**Kick-off: solar mounting rail**

Our roofing installers need a rail that lies between the roof feet and the frames of solar panels. Two rails carry each row. We expect to sell 200,000 lengths a year, from 2.2 to 6 m. Start with a 250 mm sample length for fit checks.

**It must work with parts we already stock**
- Clamp and foot nut: M8, 24 mm wide, at least 20 mm long, tapering from 9 mm thick to 2 mm at its R0.5 edges. The same nut must serve panel clamps and feet. It must go in anywhere along the rail with its bolt fitted, and must not spin.
- Roof foot: an upright plate 40 mm wide that bolts to one side of the rail through an upright slot. Its level teeth have 2.2 mm pitch and are 0.5 mm deep. Installers set height on it.
- Panel clamps sit in 20 mm gaps between panels and pull down from above.

**Targets**
- Bolts tightened to 15 N m, without lasting damage to the rail.
- Feet 1.2 m apart; snow or wind of 0.75 kN/m; roof pitch up to 30 degrees. The 900 N of one span may also arrive at one clamp, down or up.
- Sag at most 6 mm under the spread load.
- Working stress at most 0.6 of yield.
- At most 0.85 kg/m, so that one person can handle a 6 m length.
- At most 32 mm wide and 55 mm high, to keep the array low and fit our carriers.
- Outdoors for decades without painting; rain must drain out.
- The rail is the earth path from the panel frames to one lug per run. Clips and lugs have teeth that pierce a surface film.

**Maker**

A metal-profile mill. It can cut to length and finish surfaces, but has no labour for drilling or joining.

**Design reasoning**

## What the roof and the bolts ask

Positions are y, back from the face that meets the foot, and z, up from the base.

- **Bolt pull:** 15 N m on M8 gives 15 / (0.2 × 0.008) = 9.4 kN, or 4.7 kN on each lip that holds a nut. The full pull is ten times the 900 N of wind at a clamp, so tightening sizes the lips.
- **Bending:** 900 N at the middle of a single 1.2 m span gives 900 × 1200 / 4 = 270,000 N mm.
- **Side load:** at 30 degrees, 900 N splits into 780 N into the roof and 450 N along it.
- **Twist:** the 450 N acts at the top of the rail, while the foot holds one side lower down. The section must resist twist as well as bending.

## Two nut directions in one section

Clamps pull upward and feet pull sideways, both at places known only on the roof. Drilled holes would fix those places and need labour that the mill lacks. I therefore run two open channels along the rail, one facing up and one facing the foot.

The top channel needs 24.5 mm for the nut, plus walls and ribs, which makes the rail 28.25 mm wide. With the side channel beneath, it is 50 mm high. The remaining choice is how to stop twist.

| Option | Result at the brief's limits | Verdict |
|---|---|---|
| Open walls only | Torsion constant about 300 mm⁴ | Twists over ten times as far as the chosen section |
| Closed chamber under the side channel | At 55 mm high the void is 3.5 mm; constant about 1,600 mm⁴ | Taller, with half the stiffness |
| Closed chamber behind the side channel | Void 5.25 mm wide at its waist; constant about 3,700 mm⁴ | Chosen |
| Rolled steel strip | 0.85 kg/m allows 108 mm², about 0.8 mm thick; a flat lip would see some 3,000 MPa | Lips fail, and the cross web would need joining |

The chosen constant is 4A²t/s = 4 × 233² × 1.5 / 88. With the foot bolt at z = 15.1, the side load has a lever of 34.9 mm and makes 15.7 N m. Half goes each way, so mid-span turns about 7,850 × 600 / (26,000 × 3,700) = 0.049 rad, or 2.8 degrees, from the side load alone.

The web between side channel and chamber bends at 45 degrees near top and bottom. The nut doesn't need those corners, and the void widens there to 10.1 mm. A straight chamber 10 mm wide would make the rail 33 mm wide, over the limit.

## Lips that hold the clamp nut

The top channel is 24.5 mm wide inside and has a 19.5 mm mouth. Each lip reaches 2.5 mm inward. A nut pushed fully to one side still has 2.0 mm under the far lip. It can't spin, because its 24 × 20 mm outline has a diagonal of 31 mm.

The lips are 3.5 mm thick and level underneath. A sloping seat would let the nut wedge them apart. The load acts 1.375 mm from the wall, so over 20 mm of nut:

- 3.5 mm thick: 4,700 × 1.375 / (20 × 3.5² / 6) = 158 MPa.
- 2.5 mm thick: 310 MPa, which yields.

Rounded edges leave 1.35 mm of flat contact on each side. Bearing is 9,400 / (2 × 1.35 × 20) = 174 MPa, or 214 MPa on the far lip with the nut aside. There is 16.5 mm below the seat, so a 9 mm nut leaves 7.5 mm for the bolt tip.

## Holding height at the foot

The front carries round ribs at the foot's 2.2 mm pitch and 0.5 mm depth: twelve above the side mouth and three below. Both bands lie on one grid, so a foot can mesh with both. Height moves in 2.2 mm steps and the ribs block slip.

The side mouth is 18.2 mm high. Behind each lip is a flat bead at y = 3, so the nut sits square. Each bead has 1.32 mm of flat, giving 178 MPa in bearing. The bolt squeezes these lips between nut and foot.

Behind the lips the channel is 27 mm high. A loose 24 mm nut would drop to the floor and overlap the upper lip by only 1.3 mm. Ledges 24.5 mm apart centre it, and ramps 3 mm long lift it onto them as the bolt draws it forward. It then keeps at least 2.65 mm behind either lip.

## Two wall thicknesses, between yield and mass

Plain walls are 1.5 mm, except the front wall of the top channel, which is 1.75 mm. Apart from bolt tightening, the hardest case for that wall is all the snow of a span entering through 30 mm of lip. At 1.5 mm I estimate 188 MPa there, 44 MPa over the working limit. Bending stress goes with 1/t², so 1.75 mm brings it to 188 × (1.5 / 1.75)² = 138 MPa, still to be tested. Walls of 2 mm throughout would bring the rail to about 0.97 kg/m, over the limit.

## Metal, die and finish

| Piece | Material | Process |
|---|---|---|
| Rail, one per length | Aluminium 6061-T6, 240 MPa proof stress | Extruded through a porthole die, sawn square, clear anodised |

6063-T6, with 170 MPa, is too weak for the front wall, which may see 138 MPa under snow, over this alloy's working limit of 0.6 × 170 = 102 MPa. At 200,000 lengths a year a die soon pays for itself, and it forms every feature without drilling or joining.

The process shapes the section:

- One void needs one mandrel. Its 5.25 mm waist is above the 3 mm that the die needs.
- Each channel's area is under 1.5 times its mouth squared; the die's tongue allows 3.
- Sharp corners get at least 0.4 mm radius. The heel is R3 outside and R1.5 inside, which keeps the wall even.
- The top lips are 2 times the wall in front and 2.3 times at the back, which is slightly over the 2 to 1 that I want for even flow. The level seat needs that thickness, so this stays open: the mill must confirm that its die can even out the flow, or the back wall beside the lip must grow to 1.75 mm.
- Open ends drain the anodising bath, and later the rain.

## Bought parts and work on the roof

The rail contains no bought parts. Nuts, bolts, clamps, feet, splices, earth straps and lugs are supplied separately.

1. Screw down the feet and tilt their nuts into the side channel.
2. Mesh the ribs so that the rail, checked with a level, drops at least 2.2 mm from foot to foot towards an open end, alike in both rails of a row, and tighten. Each 6 m takes at least 5 × 2.2 = 11 mm of the feet's height range, so check first that the run has it.
3. Fit splices, leaving gaps for expansion, and bridge each with an earth strap.
4. Lay bonding clips and panels, then tighten the clamps.
5. Fit the earth lug and test continuity.

## Check against the brief

The section has about 290 mm² of metal. Its second moment is about 74,000 mm⁴ for loads into the roof and 32,000 mm⁴ for loads along it.

| Target | Verdict |
|---|---|
| 250 mm sample | Met |
| 32 × 55 mm | Met: 28.25 × 50 mm over the ribs |
| 0.85 kg/m | Met: 290 × 0.0027 = 0.78 kg/m |
| Sag 6 mm, spread load | Met on a flat roof: 5 × 0.75 × 1200⁴ / (384 × 69,000 × 74,000) = 4.0 mm on a single span. Along a 30 degree slope, 5 × 0.375 × 1200⁴ / (384 × 69,000 × 32,000) = 4.6 mm before twist, which adds about 0.9 mm at the top. With 3.4 mm into the roof that makes some 6.4 mm, so the target isn't shown there: the growth described below must also stiffen the rail against side load and twist |
| Stress 0.6 of yield (144 MPa) | Missed: see below |
| 15 N m without lasting damage | To be tested |
| One nut for both channels, entering with its bolt, no spin | Seating and spin met; entry to be tested with the stocked nut |
| Foot teeth | Pitch and depth match; grip to be tested |
| Decades outdoors | Anodised; film to be tested |
| Drainage | To be tested: rain leaves only by the open ends, and a level rail may hold puddles between feet, hence the fall in step 2 |
| Earth path | Continuous metal within each length; joints, splices included, to be tested. Anodising insulates, and only clips and lugs are known to pierce it, so a strap with a toothed lug at each end must bridge every splice, at the cost of two more lugs a joint |

**Stress.** With 900 N at the middle of a single span on a 30 degree roof, bending gives 85 + 64, about 149 MPa. I estimate up to 155 MPa in the neck of the upper side lip, and as much at the foot under uplift. All are below yield but over the target; the front wall, at about 138 MPa, is too near it for an estimate to settle, and must thicken if the load test shows more than 144 MPa. Before release the side lips and the section as a whole must grow, within 32 × 55 mm and 0.85 kg/m, until these cases come under 144 MPa and the spread load on a 30 degree roof moves the rail by at most 6 mm, twist included. The model doesn't have this growth yet. Two things have to be worked out: how thick the side lips can be before the foot nut no longer tilts in past them, and where the 0.07 kg/m that is left does most good. A load test must still show how the snow really enters.

**Clamp torque.** At 15 N m the mouth should open by no more than 0.5 mm and spring back to within 0.03 mm, with slight local yielding in the wall and at the frame edges. At 20 N m it could keep a set of up to 0.4 mm. So 15 N m is the ceiling, and a torque test comes before release.

**Movement.** If all 900 N lands at the middle of a single span on a flat roof, sag is 6.3 mm; the brief's limit covers the spread load only. On a 30 degree roof the same load bends a single span 450 × 1200³ / (48 × 69,000 × 32,000) = 7.3 mm along the slope, before twist. On a continuous rail I estimate up to 5.2 mm, again before twist.

design.py (build123d, millimetres) builds the pieces and their assembly, and ends with product, the parts list, where each made piece names the folder of its shop programs. Its other words: bodies: what moves as one, the first standing still; order: each copy with the way it comes from, and how far; stands: false if it is held, hung or bolted down; mounted: what a wall, door or bench holds; part_of: the larger machine; carries: the load of its use; yearly: how many are made in a year; spec: the ratings, loads, sizes and flows of such a product; tools: tool points with their payload.

FILE: design.py
"""Solar mounting rail: one aluminium extrusion with two nut channels and a closed chamber."""

from math import cos, radians, sin, tan

from build123d import *


LENGTH = 250  # a short cut; roofs take the same section in lengths of 2.2 to 6 m
WIDTH = 28.25
HEIGHT = 50
WALL = 1.5  # everywhere but in front of the top channel
FRONT_WALL = 1.75  # there, snow that enters through a short length of lip bends the wall most
HEEL_R = 3  # where the back wall meets the base
CORNER_R = 0.4  # the extrusion die leaves no corner sharp

# Ribs on the front, which mesh with those of the roof foot
RIB_PITCH = 2.2
RIB_HEIGHT = 0.5
RIB_R = 0.8
UPPER_RIBS = 12
LOWER_RIBS = 3

# One M8 channel nut, sold separately, serves both channels at 15 N m. It is 20 long or more, and
# tapers from 9 thick to 2 at its R0.5 edges, so that it tilts in with its bolt.
NUT_WIDTH = 24

# Top channel, for the nuts of the panel clamps
TOP_DEPTH = 20
BLEND_R = 0.8  # at the floor's corners and the mouth's upper edges
LIP_REACH = 2.5  # of each lip from its wall
TOP_LIP = 3.5  # as thick at the tip as at the root, so that the nut's seat is level out to the wall

# Side channel, for the nuts of roof feet, splices and earth lugs
SIDE_DEPTH = 20
SIDE_SLOPE = 6  # inner corners at 45 degrees
SIDE_LIP = 2.7  # over the ribs; the upper lip, by which the rail hangs, is as stout as the lower
SEAT_Y = 3  # the beads behind both side lips lie in one plane, so that a plain nut sits square
BEAD_HEIGHT = 1.8  # at the seat
BEAD_ROOT = 2.5  # and at the lip
LEDGE = 1.5  # level step behind each bead, which centres the nut on the mouth
RAMP = 3  # lifts the nut onto the ledge as its bolt draws it forward

# Places: y from the rib crests, z from the base
FRONT_Y = RIB_HEIGHT + FRONT_WALL
BACK_Y = WIDTH - WALL
NUT_ROOM = BACK_Y - FRONT_Y  # the same in both channels; the nut slides with 0.5 of play
TOP_MOUTH = NUT_ROOM - 2 * LIP_REACH
TOP_MID_Y = (FRONT_Y + BACK_Y) / 2
SEAT_Z = HEIGHT - TOP_LIP
FLOOR_Z = HEIGHT - TOP_DEPTH
ROOF_Z = FLOOR_Z - WALL
LOWER_LIP_Z = (LOWER_RIBS - 1) * RIB_PITCH + 2 * RIB_R
UPPER_LIP_Z = HEIGHT - (UPPER_RIBS - 1) * RIB_PITCH - 2 * RIB_R
SIDE_MID_Z = (LOWER_LIP_Z + UPPER_LIP_Z) / 2
LOWER_LEDGE_Z = SIDE_MID_Z - NUT_ROOM / 2
UPPER_LEDGE_Z = SIDE_MID_Z + NUT_ROOM / 2
LANDS_Y = [TOP_MID_Y + side * (TOP_MOUTH + NUT_WIDTH) / 4 for side in (-1, 1)]

MATERIAL = "aluminium 6061-T6"
CLAMP_LOAD = 900  # newtons: 0.75 kN/m of wind or snow over a span of 1.2 m
ROOF_PITCH = radians(30)


def top_channel():
    """The room under the two top lips, with its mouth."""
    with BuildSketch() as room:
        with Locations((TOP_MID_Y, FLOOR_Z)):
            Rectangle(NUT_ROOM, TOP_DEPTH - TOP_LIP, align=(Align.CENTER, Align.MIN))
            Rectangle(TOP_MOUTH, TOP_DEPTH, align=(Align.CENTER, Align.MIN))
        fillet(room.vertices().group_by(Axis.Y)[0], BLEND_R)
    return room.sketch


def side_channel():
    """The room behind the two beaded side lips and their ledges, with its mouth."""
    with BuildSketch() as room:
        Polygon(
            (0, LOWER_LIP_Z),
            (SEAT_Y, LOWER_LIP_Z),
            (SEAT_Y, LOWER_LIP_Z - BEAD_HEIGHT),
            (SIDE_LIP, LOWER_LIP_Z - BEAD_ROOT),
            (SIDE_LIP, LOWER_LEDGE_Z),
            (SEAT_Y + LEDGE, LOWER_LEDGE_Z),
            (SEAT_Y + LEDGE + RAMP, WALL),
            (SIDE_DEPTH, WALL),
            (SIDE_DEPTH, ROOF_Z),
            (SEAT_Y + LEDGE + RAMP, ROOF_Z),
            (SEAT_Y + LEDGE, UPPER_LEDGE_Z),
            (SIDE_LIP, UPPER_LEDGE_Z),
            (SIDE_LIP, UPPER_LIP_Z + BEAD_ROOT),
            (SEAT_Y, UPPER_LIP_Z + BEAD_HEIGHT),
            (SEAT_Y, UPPER_LIP_Z),
            (0, UPPER_LIP_Z),
            align=None,
        )
        chamfer(room.vertices().group_by(Axis.X)[-1], SIDE_SLOPE)
    return room.sketch


def chamber():
    """The closed hollow that resists twist, one wall behind the side channel."""
    web_y = SIDE_DEPTH + WALL
    slope = SIDE_SLOPE - WALL * tan(radians(45 / 2))
    with BuildSketch() as room:
        Polygon(
            (web_y - slope, WALL),
            (BACK_Y, WALL),
            (BACK_Y, ROOF_Z),
            (web_y - slope, ROOF_Z),
            (web_y, ROOF_Z - slope),
            (web_y, WALL + slope),
            align=None,
        )
        fillet(room.vertices().sort_by_distance((WIDTH, 0))[0], HEEL_R - WALL)
    return room.sketch


def ribbed_band(ribs):
    """Round ribs with blended roots, centred on the band's middle."""
    with BuildSketch() as band:
        with Locations((RIB_HEIGHT + WALL / 2, 0)):
            Rectangle(WALL, (ribs - 1) * RIB_PITCH)
        with Locations((RIB_R, 0)), GridLocations(0, RIB_PITCH, 1, ribs):
            Circle(RIB_R)
        fillet(band.vertices().filter_by(lambda v: abs(v.X - RIB_HEIGHT) < 1e-6), CORNER_R)
    return band.sketch


def rail_section():
    """The opening of the extrusion die."""
    with BuildSketch() as section:
        with Locations((RIB_R, 0)):
            Rectangle(WIDTH - RIB_R, HEIGHT, align=Align.MIN)
        fillet(section.vertices().sort_by_distance((WIDTH, 0))[0], HEEL_R)
        add([top_channel(), side_channel(), chamber()], mode=Mode.SUBTRACT)
        fillet(section.vertices().sort_by_distance((TOP_MID_Y, HEIGHT))[:2], BLEND_R)
        # Round every sharp corner; those on the front are rounded by the ribs
        blended = section.edges().filter_by(GeomType.CIRCLE).vertices()
        front = section.vertices().group_by(Axis.X)[0]
        fillet(section.vertices() - blended - front, CORNER_R)
        with Locations((0, LOWER_LIP_Z / 2)):
            add(ribbed_band(LOWER_RIBS))
        with Locations((0, (UPPER_LIP_Z + HEIGHT) / 2)):
            add(ribbed_band(UPPER_RIBS))
    return section.sketch


def make_rail():
    with BuildPart() as rail:
        with BuildSketch(Plane.YZ):
            add(rail_section())
        extrude(amount=LENGTH / 2, both=True)
    return rail.part


if __name__ == "__main__":
    assembly = Compound(children=[
        Location((0, 0, 0)) * make_rail(),  # Rail-1
    ])

product = {
    "name": "Aluminium solar mounting rail",
    "yearly": 200000,  # pieces of this section in all lengths, counted as this one
    "pieces": {"Rail": {"folder": "rail", "material": MATERIAL, "finish": "aluminium"}},
    "bodies": {"rail": ["Rail-1"]},
    "order": [{"put": ["Rail-1"]}],
    "part_of": "rooftop solar array",
    "stands": False,  # bolted down in use
    "mounted": ["Rail-1"],  # held only at its side channel and ribs, by a foot every 1.2 m
    "carries": [  # snow on a flat roof, and on a pitched one
        {"on": ["Rail-1"], "newtons": CLAMP_LOAD, "way": [0, sin(pitch), -cos(pitch)]} for pitch in (0, ROOF_PITCH)
    ],
    "spec": {
        "size": [LENGTH, WIDTH, HEIGHT],
        "grams": 196,
        "loads": [  # wind lifts one clamp nut against both top lips
            {"on": "Rail-1", "newtons": CLAMP_LOAD / 2, "way": [0, 0, 1], "at": [0, y, SEAT_Z]}
            for y in LANDS_Y
        ],
        "mates": [  # the maker's own faces; no standard covers them
            ["Rail-1", f"top channel for clamp nuts {NUT_WIDTH} wide", [0, TOP_MID_Y, HEIGHT], [0, 0, 1]],
            ["Rail-1", f"side channel for foot nuts {NUT_WIDTH} wide", [0, 0, SIDE_MID_Z], [0, -1, 0]],
            ["Rail-1", "ribbed face for roof feet", [0, 0, FLOOR_Z], [0, -1, 0]],
        ],
        "swap": {"pull": [0, 1, 0], "grip": "Rail-1", "live": False, "tools": True},
    },
}
